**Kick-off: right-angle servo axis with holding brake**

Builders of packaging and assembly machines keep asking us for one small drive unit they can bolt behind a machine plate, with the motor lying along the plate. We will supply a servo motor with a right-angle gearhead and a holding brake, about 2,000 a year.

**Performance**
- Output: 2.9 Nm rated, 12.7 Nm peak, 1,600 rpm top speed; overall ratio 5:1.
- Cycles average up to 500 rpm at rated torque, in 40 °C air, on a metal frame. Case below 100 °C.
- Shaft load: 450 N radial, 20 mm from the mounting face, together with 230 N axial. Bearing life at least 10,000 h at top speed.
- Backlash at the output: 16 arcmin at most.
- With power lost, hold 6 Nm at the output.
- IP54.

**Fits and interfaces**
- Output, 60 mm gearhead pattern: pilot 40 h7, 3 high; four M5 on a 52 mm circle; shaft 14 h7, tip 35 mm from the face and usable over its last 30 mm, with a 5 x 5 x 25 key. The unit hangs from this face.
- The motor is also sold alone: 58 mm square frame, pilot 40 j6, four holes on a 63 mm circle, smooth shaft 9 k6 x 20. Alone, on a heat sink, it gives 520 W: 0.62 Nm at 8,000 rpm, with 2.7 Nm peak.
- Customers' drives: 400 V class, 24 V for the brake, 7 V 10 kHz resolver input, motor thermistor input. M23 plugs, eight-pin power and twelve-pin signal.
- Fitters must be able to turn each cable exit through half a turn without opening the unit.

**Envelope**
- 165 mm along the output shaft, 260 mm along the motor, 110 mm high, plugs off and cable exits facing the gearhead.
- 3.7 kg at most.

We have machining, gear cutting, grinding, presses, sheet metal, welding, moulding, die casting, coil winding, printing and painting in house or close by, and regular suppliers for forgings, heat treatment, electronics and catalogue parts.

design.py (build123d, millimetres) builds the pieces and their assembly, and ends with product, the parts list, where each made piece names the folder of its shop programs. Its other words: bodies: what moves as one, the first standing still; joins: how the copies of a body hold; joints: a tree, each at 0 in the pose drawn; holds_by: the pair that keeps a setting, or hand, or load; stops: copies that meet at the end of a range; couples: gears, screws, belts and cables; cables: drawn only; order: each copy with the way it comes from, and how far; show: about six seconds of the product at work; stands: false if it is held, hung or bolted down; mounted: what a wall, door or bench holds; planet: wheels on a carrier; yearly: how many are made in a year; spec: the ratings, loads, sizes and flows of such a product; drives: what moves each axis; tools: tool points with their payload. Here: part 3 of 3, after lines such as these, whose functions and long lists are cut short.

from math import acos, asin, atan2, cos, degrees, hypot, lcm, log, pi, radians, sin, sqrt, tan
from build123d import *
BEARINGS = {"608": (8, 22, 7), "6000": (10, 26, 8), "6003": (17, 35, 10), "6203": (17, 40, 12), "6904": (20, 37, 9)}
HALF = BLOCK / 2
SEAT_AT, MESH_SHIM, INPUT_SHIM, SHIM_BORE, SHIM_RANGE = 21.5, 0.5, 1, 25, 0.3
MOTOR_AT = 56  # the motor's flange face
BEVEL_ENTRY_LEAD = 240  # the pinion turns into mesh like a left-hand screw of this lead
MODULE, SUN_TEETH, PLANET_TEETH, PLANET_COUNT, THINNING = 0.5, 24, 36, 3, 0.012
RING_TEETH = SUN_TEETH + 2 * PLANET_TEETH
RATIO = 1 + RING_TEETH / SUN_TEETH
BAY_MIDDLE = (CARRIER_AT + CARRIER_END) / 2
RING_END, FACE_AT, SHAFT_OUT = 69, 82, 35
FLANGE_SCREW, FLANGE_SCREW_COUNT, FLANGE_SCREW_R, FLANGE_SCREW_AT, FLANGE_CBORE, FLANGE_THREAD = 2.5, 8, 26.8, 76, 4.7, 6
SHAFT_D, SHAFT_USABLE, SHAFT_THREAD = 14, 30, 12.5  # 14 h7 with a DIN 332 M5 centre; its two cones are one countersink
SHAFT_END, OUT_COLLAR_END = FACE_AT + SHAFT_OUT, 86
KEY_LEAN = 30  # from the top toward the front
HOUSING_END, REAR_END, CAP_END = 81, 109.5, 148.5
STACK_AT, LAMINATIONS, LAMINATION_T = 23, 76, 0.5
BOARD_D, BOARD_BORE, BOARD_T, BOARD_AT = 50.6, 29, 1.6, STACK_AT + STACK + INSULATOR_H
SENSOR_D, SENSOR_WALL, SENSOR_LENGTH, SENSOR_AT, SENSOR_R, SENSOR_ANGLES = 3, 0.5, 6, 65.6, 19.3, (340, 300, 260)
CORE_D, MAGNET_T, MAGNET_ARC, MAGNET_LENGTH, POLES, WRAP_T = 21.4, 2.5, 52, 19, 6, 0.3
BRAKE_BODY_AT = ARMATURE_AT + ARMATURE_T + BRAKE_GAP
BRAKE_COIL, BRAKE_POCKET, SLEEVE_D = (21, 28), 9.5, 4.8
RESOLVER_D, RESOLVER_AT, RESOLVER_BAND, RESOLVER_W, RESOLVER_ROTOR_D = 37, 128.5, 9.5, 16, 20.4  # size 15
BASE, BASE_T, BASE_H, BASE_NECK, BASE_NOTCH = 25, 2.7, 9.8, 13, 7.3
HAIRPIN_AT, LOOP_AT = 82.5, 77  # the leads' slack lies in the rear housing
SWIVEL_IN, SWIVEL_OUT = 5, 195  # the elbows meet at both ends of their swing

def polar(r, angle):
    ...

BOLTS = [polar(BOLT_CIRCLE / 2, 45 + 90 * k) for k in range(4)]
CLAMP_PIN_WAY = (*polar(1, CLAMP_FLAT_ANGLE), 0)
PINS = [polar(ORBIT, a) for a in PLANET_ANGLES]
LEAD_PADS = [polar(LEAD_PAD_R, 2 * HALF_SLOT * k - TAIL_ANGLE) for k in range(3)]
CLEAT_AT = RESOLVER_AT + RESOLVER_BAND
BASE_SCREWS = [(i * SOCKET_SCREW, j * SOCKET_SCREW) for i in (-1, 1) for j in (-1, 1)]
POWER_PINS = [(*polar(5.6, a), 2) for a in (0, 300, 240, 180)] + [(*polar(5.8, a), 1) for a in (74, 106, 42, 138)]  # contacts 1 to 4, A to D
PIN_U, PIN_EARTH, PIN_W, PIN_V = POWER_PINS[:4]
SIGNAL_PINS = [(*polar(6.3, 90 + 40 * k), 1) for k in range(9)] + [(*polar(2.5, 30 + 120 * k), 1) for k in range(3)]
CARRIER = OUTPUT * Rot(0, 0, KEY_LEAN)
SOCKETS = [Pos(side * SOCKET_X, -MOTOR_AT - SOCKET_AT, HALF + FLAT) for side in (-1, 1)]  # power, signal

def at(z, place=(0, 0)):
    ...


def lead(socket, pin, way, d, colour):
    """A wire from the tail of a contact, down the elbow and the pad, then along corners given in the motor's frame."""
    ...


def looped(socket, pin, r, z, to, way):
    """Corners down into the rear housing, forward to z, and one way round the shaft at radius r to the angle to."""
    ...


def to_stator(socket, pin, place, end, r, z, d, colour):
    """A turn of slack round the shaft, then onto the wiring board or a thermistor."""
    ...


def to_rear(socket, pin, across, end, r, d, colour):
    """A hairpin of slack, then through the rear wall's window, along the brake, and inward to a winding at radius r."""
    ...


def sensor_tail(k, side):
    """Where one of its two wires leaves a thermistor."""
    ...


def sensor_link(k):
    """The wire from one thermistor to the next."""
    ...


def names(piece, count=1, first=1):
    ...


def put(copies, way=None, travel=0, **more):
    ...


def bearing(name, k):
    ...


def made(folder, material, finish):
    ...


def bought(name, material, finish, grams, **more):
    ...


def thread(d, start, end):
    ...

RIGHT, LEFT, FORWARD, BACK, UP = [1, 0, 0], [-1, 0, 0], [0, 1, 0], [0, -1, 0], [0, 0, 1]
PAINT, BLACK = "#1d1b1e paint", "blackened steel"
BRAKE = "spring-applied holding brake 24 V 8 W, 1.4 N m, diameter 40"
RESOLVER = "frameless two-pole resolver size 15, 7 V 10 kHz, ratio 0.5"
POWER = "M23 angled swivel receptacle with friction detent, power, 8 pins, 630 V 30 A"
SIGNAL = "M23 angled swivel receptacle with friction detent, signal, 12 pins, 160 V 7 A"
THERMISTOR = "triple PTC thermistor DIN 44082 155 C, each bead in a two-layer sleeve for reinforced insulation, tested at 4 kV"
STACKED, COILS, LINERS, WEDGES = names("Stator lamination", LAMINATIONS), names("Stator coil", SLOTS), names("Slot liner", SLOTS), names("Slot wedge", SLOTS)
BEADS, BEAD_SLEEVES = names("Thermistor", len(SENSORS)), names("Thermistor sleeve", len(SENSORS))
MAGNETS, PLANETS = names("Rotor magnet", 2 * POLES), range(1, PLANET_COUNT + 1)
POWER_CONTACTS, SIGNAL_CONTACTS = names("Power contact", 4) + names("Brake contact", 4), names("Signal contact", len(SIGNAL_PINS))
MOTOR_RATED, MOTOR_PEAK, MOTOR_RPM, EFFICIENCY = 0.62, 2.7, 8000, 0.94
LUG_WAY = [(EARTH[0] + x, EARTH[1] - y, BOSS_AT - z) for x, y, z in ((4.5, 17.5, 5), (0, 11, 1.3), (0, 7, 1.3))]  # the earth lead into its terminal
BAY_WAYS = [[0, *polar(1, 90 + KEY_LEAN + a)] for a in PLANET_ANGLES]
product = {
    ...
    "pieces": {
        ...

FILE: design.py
        "Sun shaft": made("sun_shaft", "alloy steel 42CrMo4", "steel"),
        "Sun": made("sun", "case-hardening steel 16MnCr5", "steel"),
        "Planet": made("planet", "case-hardening steel 16MnCr5", "steel"),
        "Carrier shaft": made("carrier_shaft", "alloy steel 42CrMo4", "steel"),
        "Ring housing": made("ring_housing", "alloy steel 42CrMo4", BLACK),
        "Output flange": made("output_flange", "aluminium 6061-T6", "aluminium"),
        "Motor housing": made("motor_housing", "aluminium A380", PAINT),
        "Rear housing": made("rear_housing", "aluminium A380", PAINT),
        "Rear cap": made("rear_cap", "aluminium A380", PAINT),
        "Stator lamination": made("stator_lamination", "electrical steel M400-50A", "steel"),
        "End insulator": made("end_insulator", "PPS-GF40", "#e6dfc8 plastic"),  # for the class F winding; UL 94 V-0 without additives
        "Wiring board": made("wiring_board", "FR4", "green"),
        "Rotor shaft": made("rotor_shaft", "steel C45", "steel"),
        "Magnet cage": made("magnet_cage", "PBT-GF30 V0", "#e6dfc8 plastic"),
        "Resolver holder": made("resolver_holder", "aluminium 6061-T6", "aluminium"),
        # The wire is bought; the maker needle-winds it on the teeth
        "Stator coil": bought("enamelled copper wire 0.3 mm class H, motor stator coil of 130 turns, 3.4 ohm", "copper", "copper", 9),
        "Slot liner": bought("aramid slot paper 0.25 mm", "paper", "#efe6c4 plastic", 0.2, flexible=True),
        "Slot wedge": bought("formed slot wedge and phase separator of aramid paper 0.25 mm", "paper", "#efe6c4 plastic", 0.2, flexible=True),
        "Rotor magnet": bought("motor rotor arc magnet NdFeB N38UH, 2.5 x 19", "neodymium", "nickel", 3.9),
        "Magnet wrap": bought("glass-fibre banding tape 0.3 mm", "glass fibre", "black plastic", 1.7),
        "Thermistor": bought(THERMISTOR, "ceramic", "blue plastic", 0.1),
        "Thermistor sleeve": bought(THERMISTOR, "aramid and polyester film", "white plastic", 0.05),
        "Brake plate": bought(BRAKE, "steel", "zinc steel", 16),
        "Brake armature": bought(BRAKE, "steel", "zinc steel", 23),
        "Brake magnet": bought(BRAKE, "steel", "zinc steel", 83),
        "Brake coil": bought(BRAKE, "copper", "copper", 14),
        "Brake spring": bought(BRAKE, "spring steel", "steel", 0.3),
        "Brake disc": bought(BRAKE, "friction lining", "#5a4632 plastic", 3),
        "Brake hub": bought(BRAKE, "steel", "steel", 4),
        "Resolver stator": bought(RESOLVER, "steel", "steel", 60),
        "Resolver rotor": bought(RESOLVER, "steel", "copper", 25),
        "Resolver cleat": bought("synchro clamp washer for M2", "stainless steel", "steel", 0.2),
        "Earth lug": bought("crimp ring terminal M3, 0.5 mm2", "copper", "tin", 0.3),
        "Earth washer": bought("toothed lock washer DIN 6797 A 3.2", "spring steel", "zinc steel", 0.05),
        "Lead sleeve": bought("silicone cable sleeve, 10 long", "silicone", "black rubber", 0.1),
        # The lances that catch a contact's collar in the insert are drawn solid
        "Power base": bought(POWER, "zinc", "zinc steel", 30),
        "Power elbow": bought(POWER, "zinc", "zinc steel", 70),
        "Power insert": bought(POWER, "PA6", "orange plastic", 5),
        "Power contact": bought(POWER, "brass", "gold", 0.6),
        "Brake contact": bought(POWER, "brass", "gold", 0.2),
        "Signal base": bought(SIGNAL, "zinc", "zinc steel", 30),
        "Signal elbow": bought(SIGNAL, "zinc", "zinc steel", 70),
        "Signal insert": bought(SIGNAL, "PA6", "green plastic", 5),
        "Signal contact": bought(SIGNAL, "brass", "gold", 0.2),
        **{f"Bearing {name} {part}": {"bought": f"BEARING {name}"} for name in BEARINGS if name != "6904" for part in ("inner", "outer")},
        **{f"Bearing 6904 {part}": bought("sealed ball bearing 6904, 20 x 37 x 9", "bearing steel 100Cr6", "steel", grams) for part, grams in (("inner", 11), ("outer", 25))},
        "Needle bearing": bought("drawn cup needle roller bearing HK0509, 5 x 9 x 9", "steel", "steel", 2),
        "Planet pin": bought("hardened and ground needle roller DIN 5402 5 x 19.8", "bearing steel 100Cr6", "steel", 3),
        "Thrust washer": bought("hardened shim washer 5 x 12 x 0.5", "spring steel", "steel", 0.4),
        "Bevel shim": bought("shim ring DIN 988 25 x 35 x 0.5", "steel", "steel", 1.8),
        "Input shim": bought("shim ring DIN 988 25 x 35 x 1", "steel", "steel", 3.7),
        "Flange shim": bought("shim ring DIN 988 28 x 40 x 0.3", "steel", "steel", 1.5),
        "Shaft shim": bought("shim ring DIN 988 17 x 24 x 0.3", "steel", "steel", 0.5),
        "End washer": bought("large washer DIN 9021 3.2", "steel", "zinc steel", 0.3),
        "Wave washer": bought("wave spring washer for a 22 mm bearing, 1.6 free, 25 N", "spring steel", BLACK, 0.3, flexible=True),
        "Gear circlip": bought("circlip DIN 471 10 x 1", "spring steel", BLACK, 0.4, flexible=True),
        "Rotor circlip": bought("circlip DIN 471 10 x 1", "spring steel", BLACK, 0.4, flexible=True),
        "Brake circlip": bought("circlip DIN 471 7 x 0.8", "spring steel", BLACK, 0.2, flexible=True),
        "Shaft circlip": bought("circlip DIN 471 17 x 1", "spring steel", BLACK, 0.8, flexible=True),
        "Housing circlip": bought("circlip DIN 472 26 x 1.2", "spring steel", BLACK, 1.6, flexible=True),
        "Flange circlip": bought("circlip DIN 472 40 x 1.75", "spring steel", BLACK, 4.7, flexible=True),
        "Block circlip": bought("circlip DIN 472 35 x 1.5", "spring steel", BLACK, 3.5, flexible=True),
        "Bevel key": bought("parallel key DIN 6885 A 3 x 3 x 8", "steel C45", "steel", 0.5),
        "Brake key": bought("parallel key DIN 6885 A 2 x 2 x 6", "steel C45", "steel", 0.2),
        "Output key": bought("parallel key DIN 6885 A 5 x 5 x 25", "steel C45", "steel", 4.7),
        "Flange dowel": {"bought": "ISO2338 2x8"},
        "Clamp pin": bought("slotted spring pin ISO 8752 2 x 8", "spring steel", BLACK, 0.12),
        "Access plug": bought("ribbed rubber plug for an 8 mm hole", "rubber NBR", "black rubber", 0.3),
        "Housing seal": {"bought": "ORING 49.5x1.5", "material": "rubber FKM"},
        "Cap seal": {"bought": "ORING 51x1.5", "material": "rubber FKM"},
        "Connector seal": {"bought": "ORING 18x1.5", "material": "rubber FKM"},
        "Adapter screw": {"bought": "ISO4762 M4x16"},
        "Motor screw": {"bought": "ISO4762 M4x16", "finish": BLACK},
        "Clamp screw": {"bought": "ISO4762 M4x16", "finish": BLACK},
        "Flange screw": {"bought": "ISO4762 M2.5x12", "finish": BLACK},
        "End screw": {"bought": "ISO4762 M3x8"},
        "Brake screw": {"bought": "ISO4762 M3x30"},
        "Earth screw": {"bought": "ISO4762 M3x6"},
        "Cleat screw": {"bought": "ISO4762 M2x6"},
        "Connector screw": {"bought": "ISO4762 M2x6", "finish": BLACK},
        "Corner screw": bought("star socket cap screw ISO 14579 M2 x 8", "steel", BLACK, 0.3, threads=thread(2, 0, -8)),
        "Cap screw": bought("star socket cap screw ISO 14579 M2 x 6", "steel", BLACK, 0.25, threads=thread(2, 0, -6)),
        "Radial screw": bought("star socket countersunk screw DIN 7991 M4 x 10", "steel", BLACK, 1.1, threads=thread(4, -2, -10)),
    },
    "bodies": {
        "frame": ["Gear block-1"],
        "output": ["Carrier shaft-1", "Output key-1", "Shaft shim-1", "Shaft circlip-1", "Bearing 6904 inner-1", "Bearing 6203 inner-1",
                   *names("Planet pin", PLANET_COUNT), *names("Thrust washer", 2 * PLANET_COUNT)],
        **{f"planet {k}": [f"Planet-{k}", f"Needle bearing-{k}"] for k in PLANETS},
        "sun": ["Sun shaft-1", "Sun-1", "Bevel gear-1", "Bevel key-2", "Gear circlip-2", "Bearing 6003 inner-3", "Bearing 608 inner-2"],
        # The brake is drawn applied; 24 V lifts its armature 0.1 off the disc before the rotor turns
        "rotor": ["Rotor shaft-1", "Magnet cage-1", *MAGNETS, "Magnet wrap-1", "Bearing 6000 inner-1", "Bearing 608 inner-1", "Rotor circlip-1", "Brake hub-1", "Brake key-1", "Brake circlip-1", "Brake disc-1", "Resolver rotor-1",
                  "End washer-1", "End screw-1", "Input shaft-1", "Clamp ring-1", "Clamp screw-1", "Clamp pin-1", "Bevel pinion-1", "Bevel key-1", "Gear circlip-1", *names("Bearing 6003 inner", 2)],
        "power elbow": ["Power elbow-1", "Power insert-1", *POWER_CONTACTS],
        "signal elbow": ["Signal elbow-1", "Signal insert-1", *SIGNAL_CONTACTS],
    },
    # Not drawn: the gears' grease, thread locker on every screw but the earth screw, and the sealant that closes
    # the gearhead's face joints and its radial screws
    "joins": [
        *[[a, b, "press"] for a, b in (
            ("Bearing 6003 inner-1", "Input shaft-1"), ("Bearing 6003 inner-2", "Input shaft-1"), ("Bevel pinion-1", "Input shaft-1"),
            ("Bearing 6003 inner-3", "Sun shaft-1"), ("Bearing 608 inner-2", "Sun shaft-1"), ("Bevel gear-1", "Sun shaft-1"), ("Sun-1", "Sun shaft-1"),
            ("Bearing 6904 inner-1", "Carrier shaft-1"), ("Bearing 6203 inner-1", "Carrier shaft-1"), ("Output key-1", "Carrier shaft-1"),
            ("Flange dowel-1", "Output flange-1"), ("Clamp pin-1", "Clamp ring-1"), ("Access plug-1", "Motor adapter-1"),
            ("Bearing 6000 inner-1", "Rotor shaft-1"), ("Bearing 608 inner-1", "Rotor shaft-1"))],
        *[[f"Planet pin-{k}", "Carrier shaft-1", "press"] for k in PLANETS], *[[f"Needle bearing-{k}", f"Planet-{k}", "press"] for k in PLANETS],
        ["Power insert-1", "Power elbow-1", "snap"], ["Signal insert-1", "Signal elbow-1", "snap"],
        ["Clamp ring-1", "Input shaft-1", "clamp"], ["Input shaft-1", "Rotor shaft-1", "clamp"],
        *[[a, b, "glue"] for a, b in zip(STACKED, STACKED[1:])],  # bonding varnish
        # Class F epoxy pots stack, liners, wedges, insulators, coils, board and thermistors in the housing as one. It insulates the board
        *[[a, "Motor housing-1", "glue"] for a in STACKED],
        *[[a, STACKED[LAMINATIONS // 2], "glue"] for a in LINERS], *[[a, b, "glue"] for a, b in zip(WEDGES, LINERS)],
        ["End insulator-1", STACKED[0], "glue"], ["End insulator-2", STACKED[-1], "glue"],
        *[[a, "End insulator-2", "glue"] for a in COILS],
        *[[a, "Wiring board-1", "solder"] for a in COILS],
        *[[a, "Wiring board-1", "glue"] for a in BEAD_SLEEVES],
        *[[a, "Rotor shaft-1", "glue"] for a in (*MAGNETS, "Magnet cage-1")], *[["Magnet wrap-1", a, "glue"] for a in MAGNETS],
    ],
    "joints": [
        {"name": "output", "type": "hinge", "on": "frame", "moves": "output", "at": [FACE_AT, 0, HALF], "axis": RIGHT},
        *[{"name": f"planet {k}", "type": "hinge", "on": "output", "moves": f"planet {k}", "at": (CARRIER * at(BAY_MIDDLE, PINS[k - 1])).position, "axis": RIGHT} for k in PLANETS],
        {"name": "sun", "type": "hinge", "on": "frame", "moves": "sun", "at": [SEAT_AT, 0, HALF], "axis": RIGHT},
        {"name": "rotor", "type": "hinge", "on": "frame", "moves": "rotor", "at": [0, -MOTOR_AT, HALF], "axis": BACK},
        *[{"name": f"{kind.lower()} swivel", "type": "hinge", "on": "frame", "moves": f"{kind.lower()} elbow", "at": (place * at(BASE_NECK)).position, "axis": [0, 0, way],
           "range": [-SWIVEL_IN, SWIVEL_OUT], "holds_by": [f"{kind} base-1", f"{kind} elbow-1"]} for kind, place, way in zip(("Power", "Signal"), SOCKETS, (1, -1))],
    ],
    # Alone, an elbow turns 270 degrees; here it meets its neighbour first. These ends hold with the neighbour as drawn
    "stops": [{"joint": f"{kind} swivel", "at": end, "between": ["Power elbow-1", "Signal elbow-1"]} for kind in ("power", "signal") for end in (-SWIVEL_IN, SWIVEL_OUT)],
    "couples": [
        *[{"follows": f"planet {k}", "drive": "output", "ratio": -RING_TEETH / PLANET_TEETH, "between": [f"Planet-{k}", "Ring housing-1"], "planet": True} for k in PLANETS],
        {"follows": "sun", "drive": "output", "ratio": RATIO, "between": ["Sun-1", "Planet-1"], "planet": True},
        {"follows": "rotor", "drive": "sun", "ratio": -1, "between": ["Bevel pinion-1", "Bevel gear-1"]},
    ],
    "drives": [{"joint": "output", "by": ["Stator coil-1", "Rotor magnet-1"], "rated": round(MOTOR_RATED * RATIO * EFFICIENCY, 1), "peak": round(MOTOR_PEAK * RATIO * EFFICIENCY, 1),
                "speed": MOTOR_RPM * 6 / RATIO, "brake": True}],
    "tools": [{"on": "Carrier shaft-1", "at": [SHAFT_END - SHAFT_USABLE / 2, 0, HALF], "payload_kg": 45}],
    # Rails, all from the servo drive in its cabinet, which also holds the fuses, the current limit and the stop circuit
    # (it removes torque, and the brake falls in without 24 V):
    #   phases U, V, W: 400 V class inverter, 1.4 A at stall, 5.6 A peak; power pins 1, 4 and 3, 0.5 mm2 PTFE wires, wiring board, three coils in series a phase, star point
    #   earth: power pin 2, 0.5 mm2 wire, ring terminal under its own screw and lock washer in the rear housing
    #   brake: the drive's brake output, 24 V 0.35 A; power pins A and B, 0.25 mm2 wires, brake coil
    #   resolver: the drive's feedback input, 7 V 10 kHz 50 mA; six signal pins, 0.14 mm2 wires, excitation, sine and cosine windings
    #   thermistors: the drive's temperature input, 5 V 1 mA; two signal pins, 0.14 mm2 wires with two layers of PTFE, three beads in series
    # Each lead ends in a crimped contact, and the keyed inserts are their plugs. Its slack lets it reach out of the elbow's mouth,
    # where the contact is clicked in or released; the slack is then laced clear of the shaft.
    "cables": [
        *[to_stator(0, pin, LEAD_PADS[k], BOARD_AT + BOARD_T, 19.6 - 1.5 * k, LOOP_AT, 1.3, colour) for k, (pin, colour) in enumerate(((PIN_U, "blue"), (PIN_V, "brown"), (PIN_W, "violet")))],
        lead(0, PIN_EARTH, looped(0, PIN_EARTH, 18.5, LOOP_AT + 3, 260, -1) + LUG_WAY, 1.3, "green"),
        *[to_rear(0, pin, across, BRAKE_BODY_AT + 5, BRAKE_COIL[1] / 2, 1, "black") for pin, across in zip(POWER_PINS[4:6], (-0.7, 0.7))],
        *[to_rear(1, SIGNAL_PINS[k], n - 2.5, CLEAT_AT + 3.5, RESOLVER_D / 2 - 2, 0.8, colour)
          for n, (k, colour) in enumerate(zip((7, 8, 9, 0, 1, 2), ("red", "black", "yellow", "blue", "white", "orange")))],
        *[to_stator(1, SIGNAL_PINS[k], tail, SENSOR_AT + SENSOR_LENGTH, r, LOOP_AT - 1.5, 0.8, "white") for k, tail, r in ((4, sensor_tail(0, 1), 15), (5, sensor_tail(2, -1), 16))],
        sensor_link(0), sensor_link(1),
    ],
    "order": [
        put("Gear block-1"), put("Wave washer-2", RIGHT, 75),
        {"group": "sun shaft", "steps": [
            put("Sun shaft-1"), put(bearing("6003", 3), LEFT, 60), put("Bevel key-2", FORWARD, 10), put("Bevel gear-1", LEFT, 50),
            put("Gear circlip-2", LEFT, 40), put(bearing("608", 2), LEFT, 10), put("Sun-1", RIGHT, 15)]},
        put("@sun shaft", RIGHT, 75), put("Bevel shim-1", RIGHT, 32), put("Block circlip-1", RIGHT, 32),
        {"group": "input shaft", "steps": [
            put("Input shaft-1"), put(bearing("6003", 2), FORWARD, 35), put(bearing("6003", 1), FORWARD, 25), put("Bevel key-1", RIGHT, 10),
            put("Bevel pinion-1", FORWARD, 15), put("Gear circlip-1", FORWARD, 6)]},
        put("@input shaft", BACK, 40, lead=-BEVEL_ENTRY_LEAD, at=[0, 0, HALF]),
        put("Input shim-1", BACK, 15), put("Clamp ring-1", BACK, 15), put("Clamp pin-1", [CLAMP_PIN_WAY[0], 0, CLAMP_PIN_WAY[1]], 12),
        put("Motor adapter-1", BACK, 20), put(names("Adapter screw", 4), BACK, 30), put("Clamp screw-1", UP, 40),  # left slack until the motor is on
        {"group": "output stage", "steps": [
            put("Output flange-1"), put("Flange dowel-1", LEFT, 15), put(bearing("6203", 1), LEFT, 18), put("Flange shim-1", LEFT, 6), put("Flange circlip-1", LEFT, 6),
            {"group": "carrier", "steps": [
                put("Carrier shaft-1"),
                *[step for k, way in zip(PLANETS, BAY_WAYS) for step in (
                    {"group": f"planet set {k}", "steps": [put(f"Planet-{k}"), put(f"Needle bearing-{k}", LEFT, 12)]},
                    put([f"Thrust washer-{k}", f"Thrust washer-{k + PLANET_COUNT}"], way, 15), put(f"@planet set {k}", way, 20))],
                put(names("Planet pin", PLANET_COUNT), LEFT, 32), put(bearing("6904", 1), LEFT, 12)]},
            # The 6203's inner ring rests on a tube while the carrier is pressed down to its shoulder
            put("@carrier", LEFT, 55), put("Shaft shim-1", RIGHT, 38), put("Shaft circlip-1", RIGHT, 38), put("Ring housing-1", LEFT, 36), put(names("Flange screw", FLANGE_SCREW_COUNT), RIGHT, 20)]},
        put("@output stage", RIGHT, 30),
        *[put(f"Radial screw-{k + 1}", way, 15) for k, way in enumerate((UP, BACK, [0, 0, -1], FORWARD))],
        {"group": "motor", "steps": [
            put("Motor housing-1"), put(bearing("6000", 1), FORWARD, 15), put("Housing circlip-1", FORWARD, 8),
            {"group": "stator", "steps": [
                put(STACKED[0]), *[put(a, BACK, 5) for a in STACKED[1:]], put("End insulator-1", FORWARD, 6), put("End insulator-2", BACK, 6), put(LINERS, BACK, 52),
                put(COILS, in_place="wound"), put(WEDGES, BACK, 54), put("Wiring board-1", BACK, 6), *[put(list(pair), BACK, 8) for pair in zip(BEADS, BEAD_SLEEVES)]]},
            put("@stator", BACK, 70),
            {"group": "rotor", "steps": [  # balanced in two planes once it is wrapped
                put("Rotor shaft-1"), put(MAGNETS[:POLES], BACK, 125), put("Magnet cage-1", BACK, 110), put(MAGNETS[POLES:], BACK, 105), put("Magnet wrap-1", in_place="wound"),
                put(bearing("608", 1), BACK, 55), put("Brake key-1", RIGHT, 5)]},
            put("@rotor", BACK, 105), put("Rotor circlip-1", FORWARD, 25),
            {"group": "rear housing", "steps": [
                put("Rear housing-1"), put("Wave washer-1", FORWARD, 28), put("Housing seal-1", FORWARD, 6), put("Earth lug-1", FORWARD, 22), put("Earth washer-1", FORWARD, 22), put("Earth screw-1", FORWARD, 28)]},
            put("@rear housing", BACK, 72), put(names("Corner screw", 4), BACK, 36),  # the stator's leads are led out through the pad while it is still open
            put("Brake hub-1", BACK, 42), put("Brake circlip-1", BACK, 36),
            put(["Brake plate-1", "Brake disc-1", "Brake armature-1", *names("Brake spring", 3), "Brake coil-1", "Brake magnet-1"], BACK, 42),
            put("Resolver holder-1", BACK, 40), put(names("Brake screw", 3), BACK, 52),
            put("Resolver rotor-1", BACK, 20), put("End washer-1", BACK, 6), put("End screw-1", BACK, 15),
            put("Resolver stator-1", BACK, 20), put(names("Resolver cleat", 3), BACK, 10), put(names("Cleat screw", 3), BACK, 15),
            put(names("Lead sleeve", 2), UP, 5), put(names("Connector seal", 2), UP, 15),
            put(["Power base-1", "Power elbow-1"], UP, 15), put(["Signal base-1", "Signal elbow-1"], UP, 45),
            # The rear screws go straight down the elbow's flutes, and so do the front ones with the elbow swung half a turn;
            *[put(f"Connector screw-{k + 1}", UP, 45) if y < 0 else put(f"Connector screw-{k + 1}", path=[[0, 0, 6.2], [0, 4 * y, 0]]) for k, (x, y) in enumerate(2 * BASE_SCREWS)],
            put(["Power insert-1", *POWER_CONTACTS], FORWARD, 30), put(["Signal insert-1", *SIGNAL_CONTACTS], FORWARD, 30),  # wired in front of the mouth
            put("Cap seal-1", BACK, 40), put("Rear cap-1", BACK, 42), put(names("Cap screw", 4), BACK, 46)]},
        # The clamp is tightened before the flange. Under the pad's overhang a ball-end driver leans 2 degrees to reach the upper screws.
        put("@motor", BACK, 25), *[put(f"Motor screw-{k + 1}", path=[[0, -18, 0], [x, 0, y]]) for k, (x, y) in enumerate(BOLTS)], put("Access plug-1", UP, 8),
        put("Output key-1", [0, *polar(1, 90 + KEY_LEAN)], 10),
    ],
    "show": [{"move": {"output": 360}, "seconds": 2}, {"move": {"output": 180}, "seconds": 1}, {"move": {"power swivel": 100}, "seconds": 0.6}, {"move": {"power swivel": 0}, "seconds": 0.6},
             {"move": {"signal swivel": 100}, "seconds": 0.6}, {"move": {"signal swivel": 0}, "seconds": 0.6}, {"move": {"output": 720}, "seconds": 1.6}],
    "stands": False,
    "mounted": ["Output flange-1"],
    "spec": {"grams": 3100, "ip": 54, "watts": 520, "volts": 400, "size": [HALF + SHAFT_END, HALF + MOTOR_AT + CAP_END, None], "mates": [["Output flange-1", "PCD 52"]],
             "loads": [{"on": "Carrier shaft-1", "newtons": 450, "way": [0, 0, -1], "at": [SHAFT_END - SHAFT_USABLE / 2, 0, HALF]},
                       {"on": "Carrier shaft-1", "newtons": 230, "way": LEFT, "at": [SHAFT_END, 0, HALF]},
                       {"joint": "output", "newton_metres": round(MOTOR_PEAK * RATIO * EFFICIENCY, 1)}]},
}
